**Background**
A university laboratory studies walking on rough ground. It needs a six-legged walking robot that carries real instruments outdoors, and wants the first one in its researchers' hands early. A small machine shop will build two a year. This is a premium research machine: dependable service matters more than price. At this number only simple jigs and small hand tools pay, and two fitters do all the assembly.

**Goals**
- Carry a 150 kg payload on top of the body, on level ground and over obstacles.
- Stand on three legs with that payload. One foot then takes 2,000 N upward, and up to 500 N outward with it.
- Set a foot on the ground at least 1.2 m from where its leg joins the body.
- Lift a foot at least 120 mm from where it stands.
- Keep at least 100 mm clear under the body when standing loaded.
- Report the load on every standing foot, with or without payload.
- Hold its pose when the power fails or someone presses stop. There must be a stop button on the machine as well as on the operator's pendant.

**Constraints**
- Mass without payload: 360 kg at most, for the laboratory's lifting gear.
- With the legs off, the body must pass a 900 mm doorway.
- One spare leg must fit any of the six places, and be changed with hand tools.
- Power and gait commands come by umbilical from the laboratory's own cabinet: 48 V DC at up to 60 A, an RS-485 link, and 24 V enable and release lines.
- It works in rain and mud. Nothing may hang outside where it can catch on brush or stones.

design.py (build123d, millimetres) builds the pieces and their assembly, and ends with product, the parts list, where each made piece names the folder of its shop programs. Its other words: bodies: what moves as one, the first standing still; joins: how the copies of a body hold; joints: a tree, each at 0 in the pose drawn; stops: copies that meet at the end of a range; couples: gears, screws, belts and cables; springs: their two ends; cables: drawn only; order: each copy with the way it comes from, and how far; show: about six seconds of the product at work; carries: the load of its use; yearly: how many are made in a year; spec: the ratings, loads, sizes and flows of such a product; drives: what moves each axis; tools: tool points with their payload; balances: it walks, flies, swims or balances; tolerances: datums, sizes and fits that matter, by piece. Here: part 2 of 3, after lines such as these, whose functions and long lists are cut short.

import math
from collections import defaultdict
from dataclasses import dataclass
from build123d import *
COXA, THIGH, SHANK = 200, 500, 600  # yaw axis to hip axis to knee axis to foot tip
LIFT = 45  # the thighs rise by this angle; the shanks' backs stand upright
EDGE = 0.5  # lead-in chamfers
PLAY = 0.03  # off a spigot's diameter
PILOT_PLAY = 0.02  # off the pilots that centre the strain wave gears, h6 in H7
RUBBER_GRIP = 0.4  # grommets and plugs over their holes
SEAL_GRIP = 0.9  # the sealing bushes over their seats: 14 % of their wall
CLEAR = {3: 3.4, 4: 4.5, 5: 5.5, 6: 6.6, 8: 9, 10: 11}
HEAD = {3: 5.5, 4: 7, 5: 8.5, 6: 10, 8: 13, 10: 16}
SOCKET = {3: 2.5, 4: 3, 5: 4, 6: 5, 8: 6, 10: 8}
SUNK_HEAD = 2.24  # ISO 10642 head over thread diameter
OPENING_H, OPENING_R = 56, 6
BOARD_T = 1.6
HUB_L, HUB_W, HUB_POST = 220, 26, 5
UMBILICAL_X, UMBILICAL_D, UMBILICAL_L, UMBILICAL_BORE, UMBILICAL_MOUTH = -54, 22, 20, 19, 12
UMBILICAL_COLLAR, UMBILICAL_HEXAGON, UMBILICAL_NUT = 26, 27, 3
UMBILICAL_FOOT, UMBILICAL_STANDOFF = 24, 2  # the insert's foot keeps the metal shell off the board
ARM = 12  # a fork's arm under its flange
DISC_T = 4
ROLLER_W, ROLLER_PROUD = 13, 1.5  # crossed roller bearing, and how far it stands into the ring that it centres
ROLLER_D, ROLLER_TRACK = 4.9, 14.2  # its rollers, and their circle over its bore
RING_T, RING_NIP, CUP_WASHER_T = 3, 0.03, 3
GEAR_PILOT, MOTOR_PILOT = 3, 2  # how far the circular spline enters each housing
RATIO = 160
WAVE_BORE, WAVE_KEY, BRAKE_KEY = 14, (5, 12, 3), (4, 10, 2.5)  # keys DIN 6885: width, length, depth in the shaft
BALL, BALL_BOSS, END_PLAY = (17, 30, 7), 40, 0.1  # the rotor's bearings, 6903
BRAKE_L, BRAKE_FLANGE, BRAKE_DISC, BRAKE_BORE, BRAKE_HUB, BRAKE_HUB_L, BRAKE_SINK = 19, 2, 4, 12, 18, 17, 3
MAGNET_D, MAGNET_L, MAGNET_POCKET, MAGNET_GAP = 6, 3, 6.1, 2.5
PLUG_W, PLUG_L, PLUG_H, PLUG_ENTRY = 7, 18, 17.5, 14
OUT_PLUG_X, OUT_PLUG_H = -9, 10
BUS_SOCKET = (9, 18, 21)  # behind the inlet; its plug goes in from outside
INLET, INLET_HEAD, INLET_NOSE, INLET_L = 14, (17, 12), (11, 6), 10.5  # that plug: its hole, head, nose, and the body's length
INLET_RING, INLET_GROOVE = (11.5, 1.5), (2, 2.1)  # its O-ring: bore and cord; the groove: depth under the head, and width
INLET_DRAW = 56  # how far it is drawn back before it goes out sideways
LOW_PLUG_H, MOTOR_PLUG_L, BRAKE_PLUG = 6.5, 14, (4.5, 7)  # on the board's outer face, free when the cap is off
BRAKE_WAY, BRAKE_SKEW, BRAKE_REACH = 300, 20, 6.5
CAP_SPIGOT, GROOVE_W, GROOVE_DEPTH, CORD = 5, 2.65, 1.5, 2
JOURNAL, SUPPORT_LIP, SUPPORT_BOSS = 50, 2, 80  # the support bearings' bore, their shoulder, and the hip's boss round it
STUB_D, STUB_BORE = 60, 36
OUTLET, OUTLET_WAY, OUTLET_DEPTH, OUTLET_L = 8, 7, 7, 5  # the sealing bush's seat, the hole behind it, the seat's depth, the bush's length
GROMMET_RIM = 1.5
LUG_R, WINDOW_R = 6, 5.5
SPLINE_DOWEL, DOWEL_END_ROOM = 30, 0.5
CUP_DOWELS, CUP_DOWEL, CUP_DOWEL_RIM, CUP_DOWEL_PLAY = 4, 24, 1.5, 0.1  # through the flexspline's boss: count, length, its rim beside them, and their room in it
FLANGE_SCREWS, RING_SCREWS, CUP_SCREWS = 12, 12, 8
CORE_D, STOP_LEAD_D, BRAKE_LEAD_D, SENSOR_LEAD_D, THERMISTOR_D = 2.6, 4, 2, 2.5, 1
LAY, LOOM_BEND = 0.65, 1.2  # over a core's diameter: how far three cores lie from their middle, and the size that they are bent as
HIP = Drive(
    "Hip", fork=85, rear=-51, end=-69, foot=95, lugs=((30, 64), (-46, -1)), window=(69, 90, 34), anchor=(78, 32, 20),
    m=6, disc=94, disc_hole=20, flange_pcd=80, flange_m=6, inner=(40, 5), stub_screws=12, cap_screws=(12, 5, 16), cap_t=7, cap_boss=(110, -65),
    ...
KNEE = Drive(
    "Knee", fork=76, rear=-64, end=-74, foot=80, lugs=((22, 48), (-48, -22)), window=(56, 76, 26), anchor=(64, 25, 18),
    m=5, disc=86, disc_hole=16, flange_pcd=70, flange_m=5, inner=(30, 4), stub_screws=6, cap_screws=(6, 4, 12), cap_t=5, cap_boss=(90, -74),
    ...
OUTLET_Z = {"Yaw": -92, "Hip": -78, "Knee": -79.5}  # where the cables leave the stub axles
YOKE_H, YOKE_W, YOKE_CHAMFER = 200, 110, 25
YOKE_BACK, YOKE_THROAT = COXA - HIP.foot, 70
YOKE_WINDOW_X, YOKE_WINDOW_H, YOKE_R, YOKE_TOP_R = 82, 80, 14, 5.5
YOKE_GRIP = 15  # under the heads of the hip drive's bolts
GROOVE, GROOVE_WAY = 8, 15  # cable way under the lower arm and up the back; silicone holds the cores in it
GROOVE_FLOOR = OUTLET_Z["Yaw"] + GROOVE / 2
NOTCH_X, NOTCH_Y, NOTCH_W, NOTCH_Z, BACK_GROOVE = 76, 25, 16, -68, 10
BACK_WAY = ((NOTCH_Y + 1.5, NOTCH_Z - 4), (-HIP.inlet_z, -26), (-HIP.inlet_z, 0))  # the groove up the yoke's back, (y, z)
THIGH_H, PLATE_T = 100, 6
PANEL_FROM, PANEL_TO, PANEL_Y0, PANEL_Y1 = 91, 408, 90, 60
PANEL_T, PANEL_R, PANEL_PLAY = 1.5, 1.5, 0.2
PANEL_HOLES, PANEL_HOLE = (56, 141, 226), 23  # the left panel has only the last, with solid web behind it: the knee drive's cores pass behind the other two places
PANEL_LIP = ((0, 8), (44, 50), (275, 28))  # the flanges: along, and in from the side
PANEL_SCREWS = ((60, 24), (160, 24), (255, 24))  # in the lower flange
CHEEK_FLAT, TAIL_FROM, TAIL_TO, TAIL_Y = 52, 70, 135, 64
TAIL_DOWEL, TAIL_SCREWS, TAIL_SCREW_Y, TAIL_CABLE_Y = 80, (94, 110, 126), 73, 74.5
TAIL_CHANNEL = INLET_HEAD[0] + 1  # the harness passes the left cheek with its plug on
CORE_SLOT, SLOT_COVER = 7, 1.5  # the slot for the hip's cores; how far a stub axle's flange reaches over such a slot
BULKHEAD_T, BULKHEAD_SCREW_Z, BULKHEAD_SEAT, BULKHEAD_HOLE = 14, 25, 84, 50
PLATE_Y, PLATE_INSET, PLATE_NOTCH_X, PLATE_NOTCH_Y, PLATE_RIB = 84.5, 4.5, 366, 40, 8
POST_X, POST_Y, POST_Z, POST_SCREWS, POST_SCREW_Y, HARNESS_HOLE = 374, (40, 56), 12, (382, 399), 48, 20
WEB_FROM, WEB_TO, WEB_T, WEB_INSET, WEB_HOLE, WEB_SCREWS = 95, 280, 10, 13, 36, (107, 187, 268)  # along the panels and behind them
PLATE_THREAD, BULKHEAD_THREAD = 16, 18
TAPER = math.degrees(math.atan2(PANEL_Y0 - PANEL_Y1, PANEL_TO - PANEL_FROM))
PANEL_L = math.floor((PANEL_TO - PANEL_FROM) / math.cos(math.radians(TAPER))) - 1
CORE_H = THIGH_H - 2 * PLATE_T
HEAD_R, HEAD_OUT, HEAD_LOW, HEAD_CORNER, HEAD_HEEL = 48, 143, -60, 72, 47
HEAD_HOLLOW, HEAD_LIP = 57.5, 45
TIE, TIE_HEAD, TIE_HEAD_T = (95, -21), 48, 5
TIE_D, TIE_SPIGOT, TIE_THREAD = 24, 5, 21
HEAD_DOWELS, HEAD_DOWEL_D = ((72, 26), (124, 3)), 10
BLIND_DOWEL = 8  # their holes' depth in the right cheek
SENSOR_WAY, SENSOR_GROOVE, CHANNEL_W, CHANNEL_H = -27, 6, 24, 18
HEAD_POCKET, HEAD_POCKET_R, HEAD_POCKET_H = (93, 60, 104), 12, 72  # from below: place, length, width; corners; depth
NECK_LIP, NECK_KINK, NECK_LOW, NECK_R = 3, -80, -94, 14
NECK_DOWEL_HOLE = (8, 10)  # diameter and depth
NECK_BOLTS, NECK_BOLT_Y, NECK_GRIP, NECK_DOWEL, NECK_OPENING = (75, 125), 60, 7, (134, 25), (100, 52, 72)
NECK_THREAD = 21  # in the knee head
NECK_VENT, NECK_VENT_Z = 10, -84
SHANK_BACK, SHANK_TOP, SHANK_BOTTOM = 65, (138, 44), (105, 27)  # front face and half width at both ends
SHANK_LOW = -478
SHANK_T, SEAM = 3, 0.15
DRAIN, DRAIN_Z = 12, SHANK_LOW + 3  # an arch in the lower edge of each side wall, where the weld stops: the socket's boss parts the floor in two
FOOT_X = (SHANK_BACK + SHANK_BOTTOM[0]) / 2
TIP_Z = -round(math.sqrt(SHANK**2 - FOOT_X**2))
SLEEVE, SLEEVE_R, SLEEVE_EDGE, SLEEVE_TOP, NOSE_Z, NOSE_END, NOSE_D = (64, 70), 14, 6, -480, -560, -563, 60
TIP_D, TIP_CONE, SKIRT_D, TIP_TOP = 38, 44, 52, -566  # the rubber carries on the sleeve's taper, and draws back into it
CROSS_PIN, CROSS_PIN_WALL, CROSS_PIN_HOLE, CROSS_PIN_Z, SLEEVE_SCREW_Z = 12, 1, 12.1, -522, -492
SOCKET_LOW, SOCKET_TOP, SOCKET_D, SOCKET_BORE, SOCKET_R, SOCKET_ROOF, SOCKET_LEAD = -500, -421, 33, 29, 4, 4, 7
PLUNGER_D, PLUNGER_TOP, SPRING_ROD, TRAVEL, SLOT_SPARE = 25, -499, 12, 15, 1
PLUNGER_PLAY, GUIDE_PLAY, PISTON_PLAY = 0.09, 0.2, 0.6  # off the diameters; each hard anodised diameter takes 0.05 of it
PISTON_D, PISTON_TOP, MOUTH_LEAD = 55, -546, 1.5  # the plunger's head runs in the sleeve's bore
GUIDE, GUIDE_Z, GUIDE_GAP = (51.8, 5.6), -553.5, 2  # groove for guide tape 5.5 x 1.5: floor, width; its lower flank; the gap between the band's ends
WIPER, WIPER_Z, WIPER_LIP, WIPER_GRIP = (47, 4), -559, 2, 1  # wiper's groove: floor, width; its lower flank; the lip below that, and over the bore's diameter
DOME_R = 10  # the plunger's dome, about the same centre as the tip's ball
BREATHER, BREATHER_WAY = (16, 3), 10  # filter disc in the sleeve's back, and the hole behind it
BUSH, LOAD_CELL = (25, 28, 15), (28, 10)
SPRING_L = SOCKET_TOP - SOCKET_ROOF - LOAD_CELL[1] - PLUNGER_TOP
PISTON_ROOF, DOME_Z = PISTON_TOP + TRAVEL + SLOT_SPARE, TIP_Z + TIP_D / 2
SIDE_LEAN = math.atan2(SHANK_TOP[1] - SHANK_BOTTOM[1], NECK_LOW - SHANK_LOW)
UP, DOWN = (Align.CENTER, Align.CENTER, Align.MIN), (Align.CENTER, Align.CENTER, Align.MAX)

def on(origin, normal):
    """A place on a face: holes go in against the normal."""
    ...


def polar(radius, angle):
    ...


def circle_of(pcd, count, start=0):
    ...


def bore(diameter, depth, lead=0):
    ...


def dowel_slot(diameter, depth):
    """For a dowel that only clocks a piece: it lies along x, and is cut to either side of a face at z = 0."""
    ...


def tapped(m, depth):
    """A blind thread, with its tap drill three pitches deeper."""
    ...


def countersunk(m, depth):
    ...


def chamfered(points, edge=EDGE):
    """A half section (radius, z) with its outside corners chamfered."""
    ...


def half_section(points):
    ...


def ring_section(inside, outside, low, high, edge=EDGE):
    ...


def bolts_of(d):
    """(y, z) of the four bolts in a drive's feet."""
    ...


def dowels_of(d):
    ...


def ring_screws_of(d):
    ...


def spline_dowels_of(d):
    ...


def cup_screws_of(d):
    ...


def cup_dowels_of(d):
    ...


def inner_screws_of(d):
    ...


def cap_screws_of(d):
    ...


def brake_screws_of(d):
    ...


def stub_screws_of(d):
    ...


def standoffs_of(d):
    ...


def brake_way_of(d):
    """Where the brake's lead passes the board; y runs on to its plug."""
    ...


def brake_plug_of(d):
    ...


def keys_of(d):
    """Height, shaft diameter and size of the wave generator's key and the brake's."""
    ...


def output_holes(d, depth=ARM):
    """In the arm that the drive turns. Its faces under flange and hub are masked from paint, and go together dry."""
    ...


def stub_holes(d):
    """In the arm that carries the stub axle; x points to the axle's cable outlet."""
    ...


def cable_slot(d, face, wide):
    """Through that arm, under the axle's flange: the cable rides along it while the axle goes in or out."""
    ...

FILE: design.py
def make_yoke():
    top, back, cut = YOKE_H / 2, YOKE_BACK, YOKE_CHAMFER
    with BuildPart() as yoke:
        with BuildSketch(Plane.XZ) as side:
            Polygon((-YOKE_W, -top), (back - cut, -top), (back, cut - top), (back, top - cut), (back - cut, top), (-YOKE_W, top), (-YOKE_W, HIP.fork), (YOKE_THROAT, HIP.fork),
                    (YOKE_THROAT, -HIP.fork), (-YOKE_W, -HIP.fork), align=None)
            for k, radius in ((0, YOKE_R), (-1, YOKE_TOP_R)):
                fillet(side.vertices().filter_by_position(Axis.X, YOKE_THROAT, YOKE_THROAT).sort_by(Axis.Y)[k], radius)
            with Locations((YOKE_WINDOW_X, 0)):
                RectangleRounded(3 * YOKE_R, YOKE_WINDOW_H, YOKE_R - 1, align=(Align.MAX, Align.CENTER), mode=Mode.SUBTRACT)
        extrude(amount=YOKE_W / 2, both=True)
        with BuildSketch():
            SlotCenterPoint((back, 0), (0, 0), YOKE_W)
        extrude(amount=top, both=True, mode=Mode.INTERSECT)
        for way in (1, -1):
            with Locations(on((0, 0, way * top), (0, 0, way))):
                bore(HIP.disc + 1, top - HIP.arm_z)
        with Locations((0, 0, HIP.arm_z)):
            output_holes(HIP)
        with Locations(Plane((0, 0, -HIP.arm_z), x_dir=(*polar(1, GROOVE_WAY), 0), z_dir=(0, 0, -1)).location):
            stub_holes(HIP)
        with Locations(*[on((YOKE_THROAT, -z, y), (-1, 0, 0)) for y, z in bolts_of(HIP)]):
            bore(CLEAR[HIP.bolt], back - YOKE_THROAT)
            bore(HEAD[HIP.bolt] + 2, back - YOKE_THROAT - YOKE_GRIP)
        with Locations(*[on((back, -z, y), (1, 0, 0)) for y, z in dowels_of(HIP)]):
            bore(HIP.dowel, HIP.dowel + 2, EDGE)
        with BuildSketch(Plane.XY.offset(GROOVE_FLOOR)):
            SlotCenterPoint(polar(back / 2, GROOVE_WAY), polar(NOTCH_X + GROOVE, GROOVE_WAY), GROOVE)
        extrude(amount=-top, mode=Mode.SUBTRACT)
        with BuildSketch(Plane.XY.offset(NOTCH_Z)):
            with Locations((NOTCH_X, NOTCH_Y)):
                RectangleRounded(back, NOTCH_W, WINDOW_R, align=(Align.MIN, Align.CENTER))
        extrude(amount=-top, mode=Mode.SUBTRACT)
        with BuildSketch(Plane.YZ.offset(back)):
            for a, b in zip(BACK_WAY, BACK_WAY[1:]):
                SlotCenterPoint(((a[0] + b[0]) / 2, (a[1] + b[1]) / 2), b, GROOVE)
        extrude(amount=-BACK_GROOVE, mode=Mode.SUBTRACT)
    return yoke.part


def thigh_y(x):
    """Half width of the thigh over its panels."""
    return PANEL_Y0 - (x - PANEL_FROM) * math.tan(math.radians(TAPER))


def make_thigh_cheek(side):
    """side: -1 on the right, where the hip drive turns it; 1 on the left, with the stub axle."""
    top, under = THIGH_H / 2, PANEL_T + 0.1
    with BuildPart() as cheek:
        with BuildSketch() as plan:
            Polygon(*[(x, side * y) for x, y in ((-top, HIP.fork), (TAIL_FROM, HIP.fork), (TAIL_FROM, TAIL_Y), (TAIL_TO, TAIL_Y), (TAIL_TO, thigh_y(TAIL_TO) - under),
                                                 (PANEL_FROM, PANEL_Y0 - under), (CHEEK_FLAT, HIP.arm_z), (-top, HIP.arm_z))][::side], align=None)
            fillet(plan.vertices().sort_by_distance((TAIL_FROM, side * HIP.fork, 0))[0], WINDOW_R)
        extrude(amount=top, both=True)
        with BuildSketch(Plane.XZ):
            SlotCenterPoint((TAIL_TO, 0), (0, 0), THIGH_H)
        extrude(amount=THIGH_H, both=True, mode=Mode.INTERSECT)
        for way in (1, -1):  # the plates lie in these steps
            with BuildSketch(Plane.XY.offset(way * CORE_H / 2)):
                Polygon(*[(x, side * y) for x, y in ((0, 0), (THIGH, 0), (THIGH, THIGH_H), (PANEL_FROM - 1, THIGH_H), (PANEL_FROM - 1, HIP.fork), (0, HIP.fork))][::side], align=None)
            extrude(amount=way * PLATE_T, mode=Mode.SUBTRACT)
            with Locations(*[on((x, side * TAIL_SCREW_Y, way * CORE_H / 2), (0, 0, way)) for x in TAIL_SCREWS]):
                tapped(6, PLATE_THREAD)
            with Locations(on((TAIL_DOWEL, side * TAIL_SCREW_Y, way * CORE_H / 2), (0, 0, way))):
                bore(8, 11, EDGE)
        with Locations(*[on((TAIL_FROM + BULKHEAD_T / 2, side * HIP.arm_z, z), (0, side, 0)) for z in (-BULKHEAD_SCREW_Z, BULKHEAD_SCREW_Z)]):
            bore(CLEAR[6], HIP.arm_z - TAIL_Y)
            bore(HEAD[6] + 1, HIP.arm_z - BULKHEAD_SEAT)
        outer = Plane((0, side * HIP.arm_z, 0), x_dir=(1, 0, 0), z_dir=(0, side, 0))
        with Locations(outer.location):
            stub_holes(HIP) if side > 0 else output_holes(HIP)
        if side > 0:
            extrude(cable_slot(HIP, outer, CORE_SLOT), -ARM, mode=Mode.SUBTRACT)
            with Locations((0, TAIL_Y, 0)):
                Box(TAIL_TO, TAIL_CHANNEL, TAIL_CHANNEL, align=(Align.MIN, Align.MIN, Align.CENTER), mode=Mode.SUBTRACT)
    return cheek.part


def make_bulkhead():
    with BuildPart() as bulkhead:
        Box(2 * TAIL_Y, CORE_H, BULKHEAD_T)
        Hole(BULKHEAD_HOLE / 2)
        with Locations(*[on((a * TAIL_Y, b * BULKHEAD_SCREW_Z, 0), (a, 0, 0)) for a in (-1, 1) for b in (-1, 1)]):
            tapped(6, BULKHEAD_THREAD)
    return bulkhead.part


def panel_at(side):
    """A panel's x runs along the thigh's side, and its web's outer face lies in y = 0."""
    return Pos(PANEL_FROM + 0.5, side * thigh_y(PANEL_FROM + 0.5), PANEL_PLAY / 2) * Rot(0, 0, -side * TAPER)


def behind_panels(spots):
    """Places (along, inward) from both panels, as x and y of the thigh."""
    return [tuple((panel_at(side) * Pos(u, -side * v)).position)[:2] for side in (-1, 1) for u, v in spots]


PLATE_SCREWS = [(x, side * y) for side in (-1, 1) for xs, y in ((TAIL_SCREWS, TAIL_SCREW_Y), (POST_SCREWS, POST_SCREW_Y)) for x in xs] + behind_panels([(u, WEB_INSET) for u in WEB_SCREWS])


def make_thigh_web():
    """Carries the shear between the two plates, so that the panels are only covers."""
    with BuildPart() as web:
        with Locations(((WEB_FROM + WEB_TO) / 2, 0)):
            Box(WEB_TO - WEB_FROM, CORE_H, WEB_T)
        with Locations((PANEL_HOLES[1], 0)):
            Hole(WEB_HOLE / 2)
        with Locations(*[on((u, way * CORE_H / 2, 0), (0, way, 0)) for u in WEB_SCREWS for way in (-1, 1)]):
            tapped(6, PLATE_THREAD)
    return web.part


def make_thigh_plate():
    kink = PANEL_FROM + (PANEL_Y0 - PLATE_INSET - PLATE_Y) / math.tan(math.radians(TAPER))
    edge = [(TAIL_FROM, PLATE_Y), (kink, PLATE_Y), (PANEL_TO, PANEL_Y1 - PLATE_INSET)]
    with BuildPart() as plate:
        with BuildSketch():
            Polygon(*[(x, -y) for x, y in edge], *edge[::-1], align=None)
            with Locations(*[(PLATE_NOTCH_X, side * (PLATE_NOTCH_Y + PLATE_RIB / 2) / 2) for side in (-1, 1)]):
                RectangleRounded(THIGH_H, PLATE_NOTCH_Y - PLATE_RIB / 2, OPENING_R, align=(Align.MIN, Align.CENTER), mode=Mode.SUBTRACT)
        extrude(amount=PLATE_T)
        with Locations(*[(x, y, PLATE_T) for x, y in PLATE_SCREWS]):
            countersunk(6, PLATE_T)
        with Locations((TAIL_DOWEL, 0)), GridLocations(0, 2 * TAIL_SCREW_Y, 1, 2):
            Hole(8 / 2)
        with Locations(*behind_panels(PANEL_SCREWS)):
            Hole(4 / 2)
    return plate.part


def make_end_block():
    foot = THIGH - KNEE.foot
    with BuildPart() as block:
        with BuildSketch(Plane.YZ.offset(PANEL_TO)):
            Rectangle(2 * PANEL_Y1, THIGH_H)
        extrude(amount=foot - PANEL_TO)
        with BuildSketch(Plane.YZ.offset(POST_X)):
            with GridLocations(sum(POST_Y), CORE_H / 2 + POST_Z, 2, 2):
                Rectangle(POST_Y[1] - POST_Y[0], CORE_H / 2 - POST_Z)
        extrude(amount=PANEL_TO - POST_X)
        with Locations(*[on((x, a * POST_SCREW_Y, b * CORE_H / 2), (0, 0, b)) for x in POST_SCREWS for a in (-1, 1) for b in (-1, 1)]):
            tapped(6, PLATE_THREAD)
        with Locations(*[on((foot, -z, y), (1, 0, 0)) for y, z in bolts_of(KNEE)]):
            bore(CLEAR[KNEE.bolt], foot - PANEL_TO)
        with Locations(*[on((foot, -z, y), (1, 0, 0)) for y, z in dowels_of(KNEE)]):
            bore(KNEE.dowel, KNEE.dowel + 2, EDGE)
        with Locations(on((foot, -KNEE.inlet_z, 0), (1, 0, 0))):
            bore(HARNESS_HOLE, foot - PANEL_TO, EDGE)
    return block.part


def make_panel(side):
    height, lip = THIGH_H + PANEL_PLAY + 2 * PANEL_T, max(v for _, v in PANEL_LIP)
    with BuildPart() as panel:
        with BuildSketch(Plane.YZ):
            with Locations((-side * lip, 0)):
                RectangleRounded(2 * lip, height, PANEL_R + PANEL_T)
                RectangleRounded(2 * (lip - PANEL_T), height - 2 * PANEL_T, PANEL_R, mode=Mode.SUBTRACT)
        extrude(amount=PANEL_L)
        with BuildSketch():
            Polygon(*[(u, -side * v) for u, v in ((0, -1), *PANEL_LIP, (PANEL_L, PANEL_LIP[0][1]), (PANEL_L, -1))][::side], align=None)
        extrude(amount=height, both=True, mode=Mode.INTERSECT)
        with Locations(*[on((u, 0, 0), (0, side, 0)) for u in PANEL_HOLES[2 * (side > 0):]]):
            bore(PANEL_HOLE, PANEL_T)
        with Locations(*[on((u, -side * v, -height / 2), (0, 0, -1)) for u, v in PANEL_SCREWS]):
            bore(CLEAR[4], PANEL_T)
    return panel.part


def head_crown():
    """The knee head's rounded corner, outer side and underside, from the end of its flat top round to the heel."""
    start, end = (HEAD_OUT - HEAD_CORNER, HEAD_R), (HEAD_OUT, HEAD_R - HEAD_CORNER)
    RadiusArc(start, end, HEAD_CORNER)
    Polyline(end, (HEAD_OUT, HEAD_LOW), (HEAD_HEEL, HEAD_LOW))
    return start


NECK_SCREWS = [(x, side * NECK_BOLT_Y) for x in NECK_BOLTS for side in (-1, 1)]
NECK_DOWELS = [(NECK_DOWEL[0], side * NECK_DOWEL[1]) for side in (-1, 1)]


def make_knee_head():
    heel, lip = (HEAD_HEEL, -math.sqrt(HEAD_HOLLOW**2 - HEAD_HEEL**2)), (HEAD_LIP, math.sqrt(HEAD_HOLLOW**2 - HEAD_LIP**2))
    with BuildPart() as head:
        with BuildSketch(Plane.XZ):
            with BuildLine():
                Polyline(lip, (HEAD_LIP, HEAD_R), head_crown())
                Line((HEAD_HEEL, HEAD_LOW), heel)
                ThreePointArc(heel, (HEAD_HOLLOW, 0), lip)
            make_face()
        extrude(amount=KNEE.fork, both=True)
        for side in (-1, 1):
            with Locations(on((TIE[0], side * KNEE.fork, TIE[1]), (0, side, 0))):
                bore(TIE_D, KNEE.fork, EDGE)
            with Locations(*[on((x, side * KNEE.fork, z), (0, side, 0)) for x, z in HEAD_DOWELS]):
                bore(HEAD_DOWEL_D, 14, EDGE)
        with BuildSketch(Plane.XY.offset(HEAD_LOW)):
            with Locations((HEAD_POCKET[0], 0)):
                RectangleRounded(*HEAD_POCKET[1:], HEAD_POCKET_R)
        extrude(amount=HEAD_POCKET_H, mode=Mode.SUBTRACT)
        with BuildSketch(Plane.XY.offset(HEAD_LOW)):  # the foot sensor's lead comes in from the left cheek
            with Locations((NECK_OPENING[0], 0)):
                Rectangle(CHANNEL_W, KNEE.fork, align=(Align.CENTER, Align.MIN))
        extrude(amount=CHANNEL_H, mode=Mode.SUBTRACT)
        with Locations(*[on((x, y, HEAD_LOW), (0, 0, -1)) for x, y in NECK_SCREWS]):
            tapped(8, NECK_THREAD)
        with Locations(*[on((x, y, HEAD_LOW), (0, 0, -1)) for x, y in NECK_DOWELS]):
            bore(*NECK_DOWEL_HOLE, EDGE)
    return head.part


SENSOR_ENDS = polar(STUB_D / 2 - SENSOR_GROOVE, SENSOR_WAY), polar(NECK_OPENING[0] / math.cos(math.radians(SENSOR_WAY)), SENSOR_WAY)


def make_knee_cheek(side):
    face, depth = side * KNEE.arm_z, ARM if side > 0 else BLIND_DOWEL
    first, second = (Vector(x, side * KNEE.fork, z) for x, z in HEAD_DOWELS)
    with BuildPart() as cheek:
        with BuildSketch(Plane.XZ.offset(-side * KNEE.fork)):
            with BuildLine():
                Line((0, HEAD_R), head_crown())
                ThreePointArc((0, HEAD_R), (-HEAD_R, 0), (0, -HEAD_R))
                TangentArc((0, -HEAD_R), (HEAD_HEEL, HEAD_LOW), tangent=(1, 0))
            make_face()
        extrude(amount=-side * ARM)
        with Locations(on((TIE[0], face, TIE[1]), (0, side, 0))):
            bore(TIE_D, ARM)
            bore(TIE_HEAD + 0.5, TIE_HEAD_T)
        with Locations(on(first, (0, -side, 0))):
            bore(HEAD_DOWEL_D, depth, EDGE)
        add(Plane(second, x_dir=second - first, z_dir=(0, side, 0)) * dowel_slot(HEAD_DOWEL_D, depth), mode=Mode.SUBTRACT)  # this hole is a short slot
        way = polar(1, SENSOR_WAY if side > 0 else 0)
        outer = Plane((0, face, 0), x_dir=(way[0], 0, way[1]), z_dir=(0, side, 0))
        with Locations(outer.location):
            stub_holes(KNEE) if side > 0 else output_holes(KNEE)
        if side > 0:
            extrude(cable_slot(KNEE, outer, SENSOR_GROOVE), -ARM, mode=Mode.SUBTRACT)
            with BuildSketch(Plane.XZ.offset(-KNEE.fork)):
                SlotCenterPoint((Vector(SENSOR_ENDS[0]) + Vector(SENSOR_ENDS[1])) / 2, SENSOR_ENDS[1], SENSOR_GROOVE)
            extrude(amount=-(SENSOR_GROOVE - 1), mode=Mode.SUBTRACT)
    return cheek.part


def tie_bolt_section():
    shank, end = (TIE_D - 2 * PLAY) / 2, 2 * (KNEE.arm_z - TIE_HEAD_T) - TIE_SPIGOT - 1
    return chamfered([(0, -TIE_HEAD_T), (TIE_HEAD / 2, -TIE_HEAD_T), (TIE_HEAD / 2, 0), (shank, 0), (shank, end), (0, end)])


def make_tie_bolt():
    """Draws both cheeks onto the knee head; its flat head lies flush on the right."""
    with BuildPart() as bolt:
        revolve(half_section(tie_bolt_section()), Axis.Z)
        with Locations((0, 0, max(z for _, z in tie_bolt_section()))):
            tapped(10, TIE_THREAD)
    return bolt.part


def tie_washer_section():
    spigot, hole, sunk = (TIE_D - 2 * PLAY) / 2, CLEAR[10] / 2, SUNK_HEAD * 10 / 2
    return chamfered([(hole, -TIE_SPIGOT), (spigot, -TIE_SPIGOT), (spigot, 0), (TIE_HEAD / 2, 0), (TIE_HEAD / 2, TIE_HEAD_T), (sunk, TIE_HEAD_T), (hole, TIE_HEAD_T - sunk + hole)])


def make_tie_washer():
    with BuildPart() as washer:
        revolve(half_section(tie_washer_section()), Axis.Z)
    return washer.part


def make_shank_neck():
    lip, half = HEAD_LOW - NECK_LIP, SHANK_TOP[1]
    flare = [(KNEE.arm_z, HEAD_LOW), (KNEE.arm_z, lip), (half + 2, NECK_KINK), (half, NECK_LOW)]
    with BuildPart() as neck:
        with BuildSketch(Plane.YZ) as front:
            Polygon(*flare[::-1], *[(-y, z) for y, z in flare], align=None)
            fillet(front.vertices().filter_by_position(Axis.Y, NECK_KINK, NECK_KINK), NECK_R)
        extrude(amount=HEAD_OUT)
        with BuildSketch(Plane.XZ):
            with BuildLine():
                Polyline((HEAD_HEEL, lip), (HEAD_HEEL, HEAD_LOW), (HEAD_OUT, HEAD_LOW), (HEAD_OUT, lip), (SHANK_TOP[0], NECK_LOW), (SHANK_BACK, NECK_LOW))
                TangentArc((SHANK_BACK, NECK_LOW), (HEAD_HEEL, lip), tangent=(0, 1))
            make_face()
        extrude(amount=KNEE.arm_z, both=True, mode=Mode.INTERSECT)
        with BuildSketch(Plane.XY.offset(HEAD_LOW)):
            with Locations((NECK_OPENING[0], 0)):
                RectangleRounded(*NECK_OPENING[1:], OPENING_R + 2)
        extrude(amount=NECK_LOW - HEAD_LOW, mode=Mode.SUBTRACT)
        with Locations(*[on((x, y, NECK_LOW), (0, 0, -1)) for x, y in NECK_SCREWS]):
            bore(CLEAR[8], HEAD_LOW - NECK_LOW)
            bore(HEAD[8] + 1, HEAD_LOW - NECK_LOW - NECK_GRIP)
        with Locations((*NECK_DOWELS[0], HEAD_LOW)):
            bore(*NECK_DOWEL_HOLE, EDGE)
        add(Pos(*NECK_DOWELS[1], HEAD_LOW) * Rot(0, 0, 90) * dowel_slot(*NECK_DOWEL_HOLE), mode=Mode.SUBTRACT)
        with Locations(on((HEAD_OUT, 0, NECK_VENT_Z), (1, 0, 0))):
            bore(NECK_VENT, HEAD_OUT - NECK_OPENING[0])
    return neck.part


def shank_wall(lean, top, bottom, holes):
    """A flat wall with x running down it; top and bottom: its two edges at each end."""
    start, end = SHANK_T * math.tan(lean), (NECK_LOW - SHANK_LOW) / math.cos(lean)
    with BuildPart() as wall:
        with BuildSketch():
            Polygon((start, top[0]), (end, bottom[0]), (end, bottom[1]), (start, top[1]), align=None)
            for z, y, diameter in holes:
                with Locations(((NECK_LOW - z) / math.cos(lean), y)):
                    Circle(diameter / 2, mode=Mode.SUBTRACT)
        extrude(amount=SHANK_T)
    return wall.part


def make_shank_side():
    return shank_wall(SIDE_LEAN, (SHANK_BACK, SHANK_TOP[0]), (SHANK_BACK, SHANK_BOTTOM[0]), [(DRAIN_Z, FOOT_X, DRAIN)])


def make_shank_face(lean):
    """The front wall (lean = FRONT_LEAN) or the back wall (0), between the two sides."""
    top, bottom = (half - SHANK_T - SEAM for half in (SHANK_TOP[1], SHANK_BOTTOM[1]))
    return shank_wall(lean, (-top, top), (-bottom, bottom), [])


SOCKET_SIZE = (SHANK_BOTTOM[0] - SHANK_BACK, 2 * SHANK_BOTTOM[1])


def make_foot_socket():
    """Closes the shank, and houses the load cell and the spring."""
    with BuildPart() as socket:
        with BuildSketch(Plane.XY.offset(SOCKET_LOW)):
            RectangleRounded(*SOCKET_SIZE, SOCKET_R)
        extrude(amount=SHANK_LOW - SOCKET_LOW)
        with Locations((0, 0, SOCKET_TOP)):
            Cylinder(SOCKET_D / 2, SOCKET_TOP - SHANK_LOW, align=DOWN)
            bore(SOCKET_LEAD, SOCKET_ROOF)
        with Locations(on((0, 0, SOCKET_LOW), (0, 0, -1))):
            bore(SOCKET_BORE, SOCKET_TOP - SOCKET_ROOF - SOCKET_LOW, EDGE)
        with Locations(on((0, SOCKET_SIZE[1] / 2, SLEEVE_SCREW_Z), (0, 1, 0))):
            bore(6, SOCKET_SIZE[1])
    return socket.part


SLEEVE_BLANK = 88  # over the sleeve's rounded corners


def sleeve_section():
    slope = (NOSE_Z - NOSE_END) / (SLEEVE[0] / 2 - NOSE_D / 2)
    room, seat = PISTON_D / 2, BUSH[1] / 2
    return [(seat, SLEEVE_TOP), (seat, PISTON_ROOF + EDGE), (seat + EDGE, PISTON_ROOF), (room, PISTON_ROOF), (room, NOSE_END + MOUTH_LEAD), (room + EDGE, NOSE_END), (NOSE_D / 2, NOSE_END),
            (SLEEVE_BLANK / 2, NOSE_END + slope * (SLEEVE_BLANK - NOSE_D) / 2), (SLEEVE_BLANK / 2, SLEEVE_TOP)]


def make_foot_sleeve():
    """Bedded on the socket in sealant and shut below by the plunger's wiper, so that the slide breathes only through its filter."""
    with BuildPart() as sleeve:
        revolve(half_section(sleeve_section()), Axis.Z)
        with BuildSketch(Plane.XY.offset(SLEEVE_TOP)):
            RectangleRounded(*SLEEVE, SLEEVE_R)
        extrude(amount=NOSE_END - SLEEVE_TOP, mode=Mode.INTERSECT)
        chamfer(sleeve.faces().sort_by(Axis.Z)[-1].outer_wire().edges(), SLEEVE_EDGE)
        with BuildSketch(Plane.XY.offset(SLEEVE_TOP)):
            RectangleRounded(SOCKET_SIZE[0] + 0.1, SOCKET_SIZE[1] + 0.1, SOCKET_R - 0.5)
        extrude(amount=SOCKET_LOW - SLEEVE_TOP, mode=Mode.SUBTRACT)
        for z, diameter in ((SLEEVE_SCREW_Z, CLEAR[6]), (CROSS_PIN_Z, CROSS_PIN_HOLE)):
            with Locations(on((0, SLEEVE[1] / 2, z), (0, 1, 0))):
                bore(diameter, SLEEVE[1])
        with Locations(on((-SLEEVE[0] / 2, 0, CROSS_PIN_Z), (-1, 0, 0))):
            bore(*BREATHER)
            bore(BREATHER_WAY, SLEEVE[0] / 2)
    return sleeve.part


PISTON_GROOVES = ((WIPER, WIPER_Z), (GUIDE, GUIDE_Z))

def plunger_section():
    """Without the grooves, and with the dome's chord."""
    r, rod, head, rim, top = (PLUNGER_D - PLUNGER_PLAY) / 2, SPRING_ROD / 2, (PISTON_D - PISTON_PLAY) / 2, SKIRT_D / 2, PLUNGER_TOP + SPRING_L - TRAVEL
    land = WIPER_Z + WIPER[1]
    return chamfered([(0, DOME_Z - DOME_R), (DOME_R, DOME_Z), (DOME_R, TIP_TOP), (rim, TIP_TOP), (rim, land), (head, land), (head, PISTON_TOP), (r, PISTON_TOP),
                      (r, PLUNGER_TOP), (rod, PLUNGER_TOP), (rod, top), (0, top)])


def make_plunger():
    """Its rod guides the spring and ends the travel on the load cell, so that the cell reads every load, overloads too."""
    with BuildPart() as plunger:
        revolve(half_section(plunger_section()), Axis.Z)
        with Locations((0, 0, DOME_Z)):
            Sphere(DOME_R, arc_size2=0, align=DOWN)
        for (floor, wide), z in PISTON_GROOVES:
            revolve(ring_section(floor, PISTON_D, z, z + wide, 0), Axis.Z, mode=Mode.SUBTRACT)
        with BuildSketch(Plane.XZ):  # the cross pin only keeps it from dropping out and from turning
            with Locations((0, CROSS_PIN_Z - (TRAVEL + SLOT_SPARE) / 2)):
                SlotOverall(TRAVEL + SLOT_SPARE + CROSS_PIN, CROSS_PIN + 0.2, rotation=90)
        extrude(amount=PLUNGER_D, both=True, mode=Mode.SUBTRACT)
    return plunger.part


def make_cross_pin():
    """Seamless tube, sealed into the sleeve at both ends."""
    return make_ring(CROSS_PIN - 2 * CROSS_PIN_WALL, CROSS_PIN, SLEEVE[1], 0.3)


def make_foot_tip():
    """Polyurethane rubber, 97 Shore A. It lies 9 thick all round the plunger's dome, however the shank leans; 1750 N squash it by 1.5, a sixth."""
    ball, centre = TIP_D / 2, DOME_Z - TIP_TOP
    with BuildPart() as tip:
        with BuildSketch(Plane.XZ):
            with BuildLine():
                RadiusArc((0, centre - ball), (ball, centre), -ball)
                Polyline((ball, centre), (TIP_CONE / 2, centre), (SKIRT_D / 2 - EDGE, 0), (DOME_R, 0), (DOME_R, centre))
                RadiusArc((DOME_R, centre), (0, centre - DOME_R), DOME_R)
                Line((0, centre - DOME_R), (0, centre - ball))
            make_face()
        revolve(axis=Axis.Z)
    return tip.part


# ---------------------------------------------------------------- bought parts


def make_screw(m, length, head="cap"):
    """ISO 4762 cap, ISO 7380 button or ISO 10642 sunk screw."""
    rim, top, key = {"cap": (HEAD[m] / 2, m, SOCKET[m]), "button": (0.95 * m if m < 5 else 0.875 * m, 0.55 * m, 0.65 * m), "sunk": (SUNK_HEAD * m / 2, 0, 0.65 * m)}[head]
    crown = {"cap": [(m / 2, 0), (rim, 0), (rim, top)], "button": [(m / 2, 0), (rim, 0), (rim, 0.15 * top), (0.8 * rim, 0.6 * top), (0.42 * m, top)], "sunk": [(m / 2, m / 2 - rim), (rim, 0)]}[head]
    with BuildPart() as screw:
        revolve(half_section([(0, -length), (m / 2, -length), *crown, (0, top)]), Axis.Z)
        with BuildSketch(Plane.XY.offset(top)):
            RegularPolygon(key / 2, 6, major_radius=False)
        extrude(amount=-0.4 * m, mode=Mode.SUBTRACT)
    return screw.part


def make_ring(inside, outside, length, edge=0):
    """Washers, bushes, pins, magnets and bearing rings, standing on z = 0."""
    with BuildPart() as ring:
        Cylinder(outside / 2, length, align=UP)
        if edge:
            chamfer(ring.edges().filter_by(GeomType.CIRCLE), edge)
        if inside:
            Hole(inside / 2)
    return ring.part


def make_bearing_race(inside, outside, width, outer):
    between = inside + 0.325 * (outside - inside)
    with BuildPart() as race:
        revolve(ring_section(between + 0.1, outside, 0, width, 0.3) if outer else ring_section(inside, between, 0, width, 0.3), Axis.Z)
    return race.part


def make_tracked_race(inside, outside, width, pitch, element, outer):
    p, h, c = pitch / 2, 0.707 * element, width / 2
    track = [(p + 0.25, 0), (outside / 2, 0), (outside / 2, width), (p + 0.25, width), (p + 0.25, c + h), (p + 0.25 + h, c), (p + 0.25, c - h)]
    ridge = [(inside / 2, 0), (p - 0.25, 0), (p - 0.25, c - h), (p, c - h), (p + h, c), (p, c + h), (p - 0.25, c + h), (p - 0.25, width), (inside / 2, width)]
    with BuildPart() as race:
        revolve(half_section(track if outer else ridge), Axis.Z)
        chamfer(race.edges().filter_by(GeomType.CIRCLE).group_by(SortBy.RADIUS)[-outer], 0.05 * width)
    return race.part


def make_roller_race(d, outer):
    return make_tracked_race(*d.roller, ROLLER_W, d.roller[0] + ROLLER_TRACK, ROLLER_D, outer)


def make_support_race(d, outer):
    outside, width, ball = d.support
    return make_tracked_race(JOURNAL, outside, width, (JOURNAL + outside) / 2, ball, outer)


def make_o_ring(inside, cord=CORD):
    with BuildPart() as ring:
        Torus((inside + cord) / 2, cord / 2)
    return ring.part


def make_shaft_seal(inside, outside, width):
    a, b = inside / 2, outside / 2
    with BuildPart() as seal:
        revolve(half_section([(b, 0), (b, width), (a + 1, width), (a, 1), (a, 0.4), (a + 1, 0.4), (a + 2, width - 1.2), (b - 1.2, width - 1.2), (b - 1.2, 0)]), Axis.Z)
    return seal.part


def make_guide_band():
    """Bearing tape, wrapped round the plunger's head."""
    with BuildPart() as band:
        revolve(ring_section(GUIDE[0], PISTON_D - GUIDE_PLAY, 0, GUIDE[1] - END_PLAY, 0.3), Axis.Z)
        Box(GUIDE_GAP, PISTON_D, PISTON_D, align=(Align.CENTER, Align.MIN, Align.CENTER), mode=Mode.SUBTRACT)
    return band.part


def make_wiper():
    """Its heel stands on z = 0; the lip points to the floor, and pushes the dirt out of the bore."""
    floor, heel, rim, lip = WIPER[0] / 2, (PISTON_D - PISTON_PLAY) / 2, SKIRT_D / 2, (PISTON_D + WIPER_GRIP) / 2
    with BuildPart() as wiper:
        revolve(half_section([(floor, 0), (rim, 0), (lip - WIPER_GRIP, -WIPER_LIP), (lip, -WIPER_LIP), (heel, 1), (heel, WIPER[1]), (floor, WIPER[1])]), Axis.Z)
    return wiper.part


def make_key(wide, long):
    with BuildPart() as key:
        with BuildSketch():
            SlotOverall(long, wide)
        extrude(amount=wide)
    return key.part


def keyway(diameter, key):
    wide, _, deep = key
    Box(diameter / 2 - deep + wide + 0.3, wide, 4 * YOKE_H, align=(Align.MIN, Align.CENTER, Align.CENTER), mode=Mode.SUBTRACT)


def make_circular_spline(d):
    with BuildPart() as ring:
        revolve(ring_section(d.spline[3] + 0.2, d.spline[0], d.spline_z, d.seat), Axis.Z)
        revolve(ring_section(d.cup_room, d.pilot - PILOT_PLAY, d.spline_z, d.seat + GEAR_PILOT, 0.3), Axis.Z)
        revolve(ring_section(d.cup_room, d.shield_d - PILOT_PLAY, d.spline_z - MOTOR_PILOT, d.seat, 0.3), Axis.Z)
        with Locations(*ring_screws_of(d)):
            Hole(CLEAR[d.m] / 2)
        with Locations(*spline_dowels_of(d)):
            Hole(d.m / 2)
    return ring.part


def make_flexspline(d):
    r, t, boss, low = d.spline[3] / 2 - 0.3, 1, d.cup[1] / 2, d.cup_low
    with BuildPart() as cup:
        revolve(half_section([(d.cup[2] / 2, d.cup_z), (boss, d.cup_z), (boss, d.cup_z - t / 2), (r - 4, d.cup_z - t / 2), (r - t / 2, d.cup_z - 4), (r - t / 2, d.seat + t), (r, d.seat), (r, d.spline_z),
                              (r - 1.5 * t, d.spline_z), (r - 1.5 * t, d.cup_z - 4.5), (r - 4.5, d.cup_z - 1.5 * t), (boss, d.cup_z - 1.5 * t), (boss, low), (d.cup[2] / 2, low)]), Axis.Z)
        with Locations(*cup_screws_of(d)):
            Hole(CLEAR[d.cup[5]] / 2)
        with Locations(*cup_dowels_of(d)):
            Hole((d.m + CUP_DOWEL_PLAY) / 2)
    return cup.part


def make_wave_generator(d):
    r, track, low = d.spline[3] / 2 - 2, 0.41 * d.spline[3], d.spline_z + 0.3
    with BuildPart() as plug:
        revolve(half_section([(WAVE_BORE / 2, d.seat), (r, d.seat), (r, low), (track + 2, low), (track + 2, low + 2), (track - 2, low + 2), (track - 2, low), (d.wave[0] / 2, low),
                              (d.wave[0] / 2, d.wave_z), (WAVE_BORE / 2, d.wave_z)]), Axis.Z)
        keyway(WAVE_BORE, WAVE_KEY)
    return plug.part


def make_stator_stack(d):
    with BuildPart() as stack:
        revolve(ring_section(d.stator[3], d.stator[0], d.stack_z, d.stack_top, 0.3), Axis.Z)
    return stack.part


def make_stator_windings(d):
    with BuildPart() as windings:
        for low in (d.stack_z - d.stator[2], d.stack_top):
            revolve(ring_section(d.stator[3] + 2.6, d.stator[0] - 2 * d.stator[5], low, low + d.stator[2], 1.2), Axis.Z)
    return windings.part


def make_rotor(d):
    with BuildPart() as rotor:
        revolve(ring_section(d.stator[4], d.stator[3] - 1.2, d.stack_z - 2, d.stack_top + 2, 0.3), Axis.Z)
    return rotor.part


def make_brake_body(d):
    """Steel flange, three sleeves, and the armature with its springs and coil."""
    with BuildPart() as body:
        revolve(ring_section(BRAKE_HUB + 1, d.brake[0], d.brake_z - BRAKE_FLANGE, d.brake_z), Axis.Z)
        with Locations(*[(x, y, d.brake_z) for x, y in brake_screws_of(d)]):
            Cylinder(HEAD[3] / 2, BRAKE_L, align=DOWN)
        revolve(ring_section(BRAKE_HUB + 1, d.brake[0], d.brake_z - BRAKE_L, d.brake_z - BRAKE_FLANGE - BRAKE_DISC - 0.1), Axis.Z)
        with Locations(*[on((x, y, d.brake_z - BRAKE_L), (0, 0, -1)) for x, y in brake_screws_of(d)]):
            bore(3.2, BRAKE_L)
            bore(HEAD[3] + 0.5, BRAKE_SINK)
    return body.part


def make_brake_rotor(d):
    with BuildPart() as rotor:
        with Locations((0, 0, d.brake_z - BRAKE_FLANGE)):
            Cylinder(d.brake[1] / 2 - 3.5, BRAKE_DISC, align=DOWN)
        with Locations((0, 0, d.brake_z)):
            Cylinder(BRAKE_HUB / 2, BRAKE_HUB_L, align=DOWN)
            bore(BRAKE_BORE, BRAKE_HUB_L)
        keyway(BRAKE_BORE, BRAKE_KEY)
    return rotor.part


def make_standoff(length, stud):
    with BuildPart() as post:
        with BuildSketch():
            RegularPolygon(HEAD[3] / 2, 6, major_radius=False)
        extrude(amount=length)
        Cylinder(3 / 2, stud, align=DOWN)
        with Locations((0, 0, length)):
            bore(3, min(6, length - 1))
    return post.part


def make_plug(wide, long, high):
    with BuildPart() as plug:
        with BuildSketch() as outline:
            Rectangle(wide, long)
            chamfer(outline.vertices().group_by(Axis.Y)[-1], wide / 5)
        extrude(amount=high)
    return plug.part


def make_grommet(hole, length, way):
    """Pushed into its hole as far as its rim; z points out of the hole."""
    with BuildPart() as grommet:
        Cylinder((hole + RUBBER_GRIP) / 2, length, align=DOWN)
        Cylinder(hole / 2 + GROMMET_RIM, GROMMET_RIM, align=UP)
        Hole(way / 2)
    return grommet.part


def inlet_nose(play):
    """Round, with a flat that keys it."""
    with BuildSketch() as nose:
        Circle(INLET_NOSE[0] / 2 + play)
        with Locations((INLET_NOSE[0] / 2 - 1 + play, 0)):
            Rectangle(*[INLET_NOSE[0]] * 2, align=(Align.MIN, Align.CENTER), mode=Mode.SUBTRACT)
    return nose.sketch


def make_bus_socket():
    with BuildPart() as socket:
        add(make_plug(*BUS_SOCKET))
        extrude(Plane((-BUS_SOCKET[0] / 2, 0, PLUG_ENTRY), x_dir=(0, 0, 1), z_dir=(-1, 0, 0)) * inlet_nose(0.05), -INLET_NOSE[1], mode=Mode.SUBTRACT)
    return socket.part


def make_inlet_plug():
    """Moulded onto its three cores. Its O-ring seals in the housing's wall, and its nose latches in the board's socket; z points out of the hole."""
    with BuildPart() as plug:
        Cylinder(INLET_HEAD[0] / 2, INLET_HEAD[1], align=UP)
        Cylinder(INLET / 2 - 0.1, INLET_L, align=DOWN)
        chamfer(plug.edges().group_by(Axis.Z)[0], 2 * EDGE)
        revolve(ring_section(INLET_RING[0], INLET, -sum(INLET_GROOVE), -INLET_GROOVE[0], 0), Axis.Z, mode=Mode.SUBTRACT)
        extrude(inlet_nose(0), -INLET_L - INLET_NOSE[1])
    return plug.part


def make_outlet_bush(spots, core):
    """A sealing insert with a slit hole for each core; its seat squeezes it shut on them."""
    with BuildPart() as bush:
        Cylinder((OUTLET + SEAL_GRIP) / 2, OUTLET_L, align=UP)
        chamfer(bush.edges().group_by(Axis.Z)[0], SEAL_GRIP / 2 + 0.1)
        with Locations(*spots):
            Hole(core / 2)
    return bush.part


def make_axle_plug():
    with BuildPart() as plug:
        Cylinder((STUB_BORE + RUBBER_GRIP) / 2, DISC_T, align=DOWN)
        Cylinder(STUB_BORE / 2 + 2, 1.5, align=UP)
        bore(STUB_BORE - 5, DISC_T)
    return plug.part


def make_umbilical_nut():
    with BuildPart() as nut:
        with BuildSketch():
            RegularPolygon(UMBILICAL_HEXAGON / 2, 6, major_radius=False)
            Circle(UMBILICAL_D / 2, mode=Mode.SUBTRACT)
        extrude(amount=UMBILICAL_NUT)
    return nut.part


def make_umbilical_socket():
    """The connector's keyed metal shell; its collar lies on the tray, at z = 0."""
    with BuildPart() as shell:
        Cylinder(UMBILICAL_COLLAR / 2, HUB_POST - UMBILICAL_STANDOFF, align=UP)
        Cylinder(UMBILICAL_D / 2, UMBILICAL_L, align=DOWN)
        Hole(UMBILICAL_BORE / 2)
        with Locations((UMBILICAL_BORE / 2, 0, -UMBILICAL_L)):
            Box(2, 2, UMBILICAL_MOUTH, align=UP)
    return shell.part


def make_umbilical_insert():
    with BuildPart() as insert:
        with Locations((0, 0, HUB_POST)):
            Cylinder(UMBILICAL_FOOT / 2, UMBILICAL_STANDOFF, align=DOWN)
            Cylinder(UMBILICAL_BORE / 2, HUB_POST + UMBILICAL_L - UMBILICAL_MOUTH, align=DOWN)
    return insert.part


def make_stop_body():
    with BuildPart() as body:
        Cylinder(10, 5, align=UP)
        Cylinder(8, 9.5, align=DOWN)
        with Locations((0, 0, 5)):
            bore(13.4, 5)
    return body.part


def make_stop_head():
    with BuildPart() as head:
        with Locations((0, 0, 13)):
            Cylinder(15, 14, align=UP)
        fillet(head.edges().group_by(Axis.Z)[-1], 7)
        with Locations((0, 0, 4.2)):
            Cylinder(6.55, 10, align=UP)
    return head.part


def make_stop_nut():
    with BuildPart() as nut:
        with Locations((0, 0, -4)):
            Cylinder(10, 4)
            with PolarLocations(10, 12):
                Cylinder(1, 4, mode=Mode.SUBTRACT)
        Hole(8)
    return nut.part


def make_stop_contacts():
    with BuildPart() as contacts:
        with Locations((0, 0, -9.5)):
            Box(20, 20, 18.5, align=DOWN)
        with Locations((0, 0, -28)):
            with GridLocations(8.8, 13.3, 2, 2):
                Box(2.8, 0.5, 6, align=DOWN)
    return contacts.part


# ---------------------------------------------------------------- where every copy goes

places, bodies, joins, hips = defaultdict(list), defaultdict(list), [], {}
joints, couples, drives, stops, springs, cables, feet = [], [], [], [], [], [], []
bodies["frame"] = []
X, Y, Z = Vector(1, 0, 0), Vector(0, 1, 0), Vector(0, 0, 1)


def put(piece, body, at):
    places[piece].append(at)
    bodies[body].append(f"{piece}-{len(places[piece])}")
    return bodies[body][-1]


def point(at, *p):
    return [round(v, 4) for v in (at * Pos(*p)).position]


def way(at, direction):
    return [round(v, 6) for v in (at * Pos(direction)).position - at.position]


def step(copies, at, direction, travel):
    return {"put": [copies] if isinstance(copies, str) else list(copies), "from": way(at, direction), "travel": travel}


def group(name, steps):
    return {"group": name, "steps": [{"put": [steps[0]]}, *steps[1:]]}


def screws(piece, body, at, spots, normal, travel=40):
    """Puts one screw on each spot, heads toward the normal, and gives their step."""
    return step([put(piece, body, at * on(spot, normal)) for spot in spots], at, normal, travel)


def level(spots, z):
    return [(x, y, z) for x, y in spots]


def run(body, at, corners, d):
    """Points of a cable along straight lines through the corners, with bends of a little over three diameters."""
    corners = [Vector(c) for c in corners]
    legs = [(b - a).normalized() for a, b in zip(corners, corners[1:])]
    spots = [(corners[0], legs[0])]
    for corner, a, b in zip(corners[1:], legs, legs[1:]):
        reach = 3.05 * d * math.tan(math.radians(a.get_angle(b)) / 2)
        spots += [(corner - a * reach, a), (corner + b * reach, b)]
    spots.append((corners[-1], legs[-1]))
    return [[body, point(at, p), way(at, t)] for k, (p, t) in enumerate(spots) if not k or (p - spots[k - 1][0]).length > 0.5]


def cable(d, through, finish="black rubber"):
    cables.append({"d": d, "finish": finish, "through": through})


def loom(through, core=CORE_D, finish="black ETFE", clocked=None, thermistor=False):
    """Three loose cores along one way, so that they bend and twist freely. clocked: where the way first runs along this place's z, a core lies on its x."""
    ways = [Vector(t) for _, _, t in through]
    sides = [Plane((0, 0, 0), z_dir=ways[0]).x_dir]
    for a, b in zip(ways, ways[1:]):
        sides.append(sides[-1].rotate(Axis((0, 0, 0), a.cross(b)), a.get_angle(b)) if a.get_angle(b) > 0.01 else sides[-1])
    frames = [Plane(p, x_dir=side, z_dir=t) for (_, p, t), side in zip(through, sides)]
    turn = 0
    if clocked:
        frame, hole = next(f for f in frames if f.z_dir.get_angle(Vector(way(clocked, Z))) < 0.1), Vector(way(clocked, X))
        turn = math.degrees(math.atan2(hole.dot(frame.y_dir), hole.dot(frame.x_dir)))
    for d, spot in [(core, spot) for spot in circle_of(2 * LAY * core, 3, turn)] + [(THERMISTOR_D, polar(0.9 * core, turn + 60))] * thermistor:
        cable(d, [[body, point(frame.location, *spot), t] for (body, _, t), frame in zip(through, frames)], finish)


def outlet_of(kind, axle):
    """The floor of the sealing bush's seat; z points out of the stub axle."""
    return axle * Plane((STUB_D / 2 - OUTLET_DEPTH, 0, OUTLET_Z[kind]), x_dir=Z, z_dir=X).location


def onward(d, fixed, at, dip, moving, link, corners, size):
    """The way from a drive's board down its stub axle as far as the dip, and on through the corners of the next link."""
    down = [point(at, OUT_PLUG_X, 0, z) for z in (d.board_z - BOARD_T - OUT_PLUG_H, dip)]
    (_, *start), *rest = run(moving, Pos(), [*down, *(point(link, *corner) for corner in corners)], size)
    return [[fixed, *start], *rest]


def add_drive(d, kind, k, at, out, fixed, moving, travel, stub_turn):
    """The yaw, hip or knee drive of leg k: at is its housing's place, out that of the fork. Gives the steps that build it, those that plug it in, and those that close the fork on it."""
    n, joint = d.name, f"{kind.lower()} {k}"
    rotor = f"{joint} rotor"
    here = lambda piece, body=fixed, z=0: put(piece, body, at * Pos(0, 0, z))
    turned = lambda piece, z=0: put(piece, moving, out * Pos(0, 0, z))

    hub, ring, gear_housing = turned(f"{n} hub"), here(f"{n} bearing ring"), here(f"{n} gear housing")
    rollers = [here(f"{n} roller bearing outer", z=d.roller_z), turned(f"{n} roller bearing inner", d.roller_z)]
    seal, flexspline = here(f"{n} seal", z=d.fork - 1 - d.seal[2]), turned(f"{n} flexspline")
    pins = [put(f"{n} spline dowel", fixed, at * Pos(x, y, (d.seat + d.spline_z - SPLINE_DOWEL) / 2)) for x, y in spline_dowels_of(d)]
    cup_pins = [put(f"{n} cup dowel", moving, out * Pos(x, y, d.washer_z + DOWEL_END_ROOM)) for x, y in cup_dowels_of(d)]
    spline = here(f"{n} circular spline")
    pinned = group(f"{joint} spline", [spline, step(pins, at, -Z, 30)])
    gear = group(f"{joint} gear", [
        gear_housing, step(rollers, at, Z, 20), step(hub, at, Z, 30), step(turned(f"{n} clamp disc"), at, -Z, 60), step(flexspline, at, -Z, 50),
        step(turned(f"{n} cup washer", d.washer_z), at, -Z, 50), step(cup_pins, at, -Z, 60), screws(f"Screw M{d.cup[5]}x25", moving, out, level(cup_screws_of(d), d.washer_z), -Z, 70),
        pinned, step(f"@{joint} spline", at, -Z, 30)])

    shaft, magnets, wave, disc = (here(f"{n} {piece}", rotor) for piece in ("rotor shaft", "rotor", "wave generator", "brake rotor"))
    keys = [put(f"Key {key[0]}x{key[1]}", rotor, at * Plane((diameter / 2 - key[2], 0, z), x_dir=Z, z_dir=X).location) for z, diameter, key in keys_of(d)]
    key_step = lambda key, along: {"put": [key], "path": [[3.5 * v for v in way(at, X)], [along * v for v in way(at, Z)]]}
    magnet = here("Encoder magnet", rotor, d.board_z + MAGNET_GAP)
    spindle = group(f"{joint} spindle", [shaft, step(magnets, at, Z, 70), step(magnet, at, -Z, 10)])
    shield, stator, brake = here(f"{n} shield"), [here(f"{n} stator stack"), here(f"{n} stator windings")], here(f"{n} brake")
    front, rear = ([here("Ball bearing outer", z=z), here("Ball bearing inner", rotor, z)] for z in (d.ball_z, d.rear_ball_top - BALL[2]))
    lid = group(f"{joint} shield", [shield, step(front, at, -Z, 15)])

    own = lambda piece: piece if d is HIP else f"{n} {piece.lower()}"
    outer_z = d.board_z - BOARD_T
    board, socket = here(own("Servo board"), z=outer_z), put("Bus socket", fixed, at * Pos(-d.socket_r, 0, d.board_z))
    plugs = [put(name, fixed, at * Pos(0, 0, outer_z) * place * Rot(0, 180, 0)) for name, place in (
        ("Onward plug" if d is HIP else "Sensor plug", Pos(OUT_PLUG_X, 0)), ("Motor plug", Pos(*d.motor_plug) * Rot(0, 0, 90)), ("Brake plug", brake_plug_of(d)))]
    electronics = group(f"{joint} board", [board, step(socket, at, Z, 10), step(plugs, at, -Z, 10)])
    cap, support = here(f"{n} rear cap"), [here(own("Support bearing outer"), z=d.end), turned(own("Support bearing inner"), d.end)]
    pads = [here("Heat pad", z=d.lip_z)] if d is HIP else []
    closure = group(f"{joint} cap", [cap, step(support, at, -Z, 20), {"put": [here(f"{n} O-ring", z=d.rear + 1 + GROOVE_W / 2)], "in_place": "opened"}, *(step(pad, at, Z, 15) for pad in pads)])

    housing = here(f"{n} motor housing")
    mouth = at * Plane((-d.inlet_r, 0, d.inlet_z), x_dir=Z, z_dir=-X).location
    inlet_ring = put("Inlet O-ring", fixed, mouth * Pos(0, 0, -INLET_GROOVE[0] - INLET_GROOVE[1] / 2))
    inlet = [group(f"{joint} inlet", [put("Inlet plug", fixed, mouth), {"put": [inlet_ring], "in_place": "opened"}]),
             {"put": [f"@{joint} inlet"], "path": [way(at, -INLET_DRAW * X), way(at, -INLET_DRAW * Z)]}]
    dowels = [put(f"Dowel {d.dowel}", fixed, at * on((d.dowel - d.foot, y, z), -X)) for y, z in dowels_of(d)]
    anchors = [put(f"{kind} anchor", fixed, at * Pos(-d.anchor[0], side * d.anchor[1])) for side in (-1, 1)]
    build = group(f"{joint} drive", [
        housing, step(dowels, at, -X, 15), step(rear, at, Z, 50), step(stator, at, Z, 50),
        spindle, step(f"@{joint} spindle", at, Z, 70), lid, step(f"@{joint} shield", at, Z, 40),
        key_step(keys[0], 30), step(wave, at, Z, 30), step(here("Large washer", rotor, d.seat), at, Z, 10), screws("Screw M5x10", rotor, at, [(0, 0, d.seat + 1.2)], Z),
        gear, step(f"@{joint} gear", at, Z, 45), step(anchors, at, Z, 130), step(ring, at, Z, 20),
        screws(f"Screw M{d.m}x{d.through}", fixed, at, level(ring_screws_of(d), d.face + RING_T), Z, 90), step(seal, at, Z, 15),
        key_step(keys[1], -40), step([disc, brake], at, -Z, 50),
        screws("Screw M3x20", fixed, at, level(brake_screws_of(d), d.brake_z - BRAKE_L + BRAKE_SINK), -Z, 50),
        screws("Standoff", fixed, at, level(standoffs_of(d), d.brake_z), -Z, 50),
        electronics, step(f"@{joint} board", at, -Z, 40), screws("Screw M3x6", fixed, at, level(standoffs_of(d), outer_z), -Z),
        closure, step(f"@{joint} cap", at, -Z, 25),
        screws("Screw M{}x{}".format(*d.cap_screws[1:]), fixed, at, level(cap_screws_of(d), d.rear - d.cap_t), -Z)])

    axle = out * Rot(0, 0, stub_turn)
    stub, code = put(f"{kind} stub axle", moving, axle), turned("Encoder ring", d.code_z)
    bush = put(own("Outlet bush"), moving, outlet_of(kind, axle))
    plug, top = put("Axle plug", moving, axle * on((0, 0, -d.arm_z - DISC_T), -Z)), d.arm_z + DISC_T
    close = [
        step(turned(f"{n} flange"), at, Z, 30), screws(f"Screw M{d.flange_m}x25", moving, out, level(circle_of(d.flange_pcd, FLANGE_SCREWS), top), Z),
        screws(f"Screw M{d.inner[1]}x25", moving, out, level(inner_screws_of(d), top), Z),
        group(f"{joint} axle", [stub, step(bush, axle, X, 30), step(code, at, Z, 10)]), step(f"@{joint} axle", at, -Z, 60),
        screws(f"Screw M{d.flange_m}x16", moving, axle, level(stub_screws_of(d), -top), -Z), step(plug, at, -Z, 10)]

    joins.extend([[stator[0], housing, "glue"], [magnets, shaft, "glue"], [magnet, shaft, "glue"], [code, stub, "glue"], [seal, ring, "press"], [inlet_ring, housing, "press"], [rollers[1], hub, "press"],
                  [plug, stub, "press"], [bush, stub, "press"], [front[0], shield, "press"], [rear[0], housing, "press"], [support[0], cap, "press"],
                  *([part, shaft, "press"] for part in (front[1], rear[1], *keys)), *([pin, housing, "press"] for pin in dowels), *([pin, spline, "press"] for pin in pins),
                  *([pin, hub, "press"] for pin in cup_pins), *([p, board, "solder"] for p in (*plugs, socket)), *([pad, cap, "glue"] for pad in pads)])
    axis = {"at": point(at, 0, 0, 0), "axis": way(at, Z)}
    joints.extend([{"name": joint, "type": "hinge", "on": fixed, "moves": moving, **axis, "range": list(travel)}, {"name": rotor, "type": "hinge", "on": fixed, "moves": rotor, **axis}])
    couples.append({"follows": rotor, "drive": joint, "ratio": -RATIO, "between": [wave, flexspline], "unit": True})
    drives.append({"joint": joint, "by": [stator[0], magnets], **RATINGS[n], "brake": True})

    (x, y, core), entry_z, coil_z = d.lead, outer_z - LOW_PLUG_H / 2, d.brake_z - BRAKE_FLANGE - BRAKE_DISC - 2.5
    loom(run(fixed, at, [(x, y, d.stack_z - d.stator[2]), (x, y, entry_z), (x - d.lead_reach, y, entry_z)], LOOM_BEND * core), core, "orange ETFE", thermistor=True)
    corners = [(*polar(d.brake[0] / 2, BRAKE_WAY), coil_z), *(point(brake_way_of(d), *p) for p in ((0, 0, coil_z), (0, 0, entry_z), (0, BRAKE_REACH, entry_z)))]
    cable(BRAKE_LEAD_D, run(fixed, at, corners, BRAKE_LEAD_D), "red rubber")
    return build, inlet, close


# At the joint, N m and degrees a second. Through 160 to 1 at 65 per cent the motors' 3.7 / 10.5 and 1.85 / 5.2 N m give 385 / 1090 and 192 / 540;
# the boards limit them to what the gears bear, 382 / 841 and 178 / 484. The brakes hold 1120 and 530 without the help of the gears' friction.
# The tripods step in turn on level ground, with the feet drawn in as GAIT_FEET says: a foot then carries 1750 N at most, a hip 390 and a knee 178, for half of each stride (280 and 125 rms).
# The knee's peak leaves 500 N for side force at that foot; on slopes and over obstacles the shanks stay plumb, and the legs step one at a time. For the stand on three legs all feet are drawn in by 80.
RATINGS = {"Hip": {"rated": 380, "peak": 840, "speed": 60}, "Knee": {"rated": 178, "peak": 480, "speed": 60}}
PAYLOAD, VOLTS = 150, 48  # kg, and the supply
GAIT_FEET, STROKE, STEP_H = {0: (938, 0), 1: (558, 862)}, 120, 50  # middle and corner feet, from the frame's centre; a step's length and height
YAW_RANGE, HIP_RANGE, KNEE_BEND = (-45, 45), (-45, 70), (20, 150)  # from square to the frame, from level, from straight
BEND = 90 + LIFT - round(math.degrees(math.atan2(FOOT_X, -TIP_Z)))
STATIONS = [(1, 0), (1, 1), (-1, 1), (-1, 0), (-1, -1), (1, -1)]  # of legs 1 to 6: right or left, fore or aft
ACROSS = Rot(90, 0, 0)  # turns a drive's output to the leg's right side
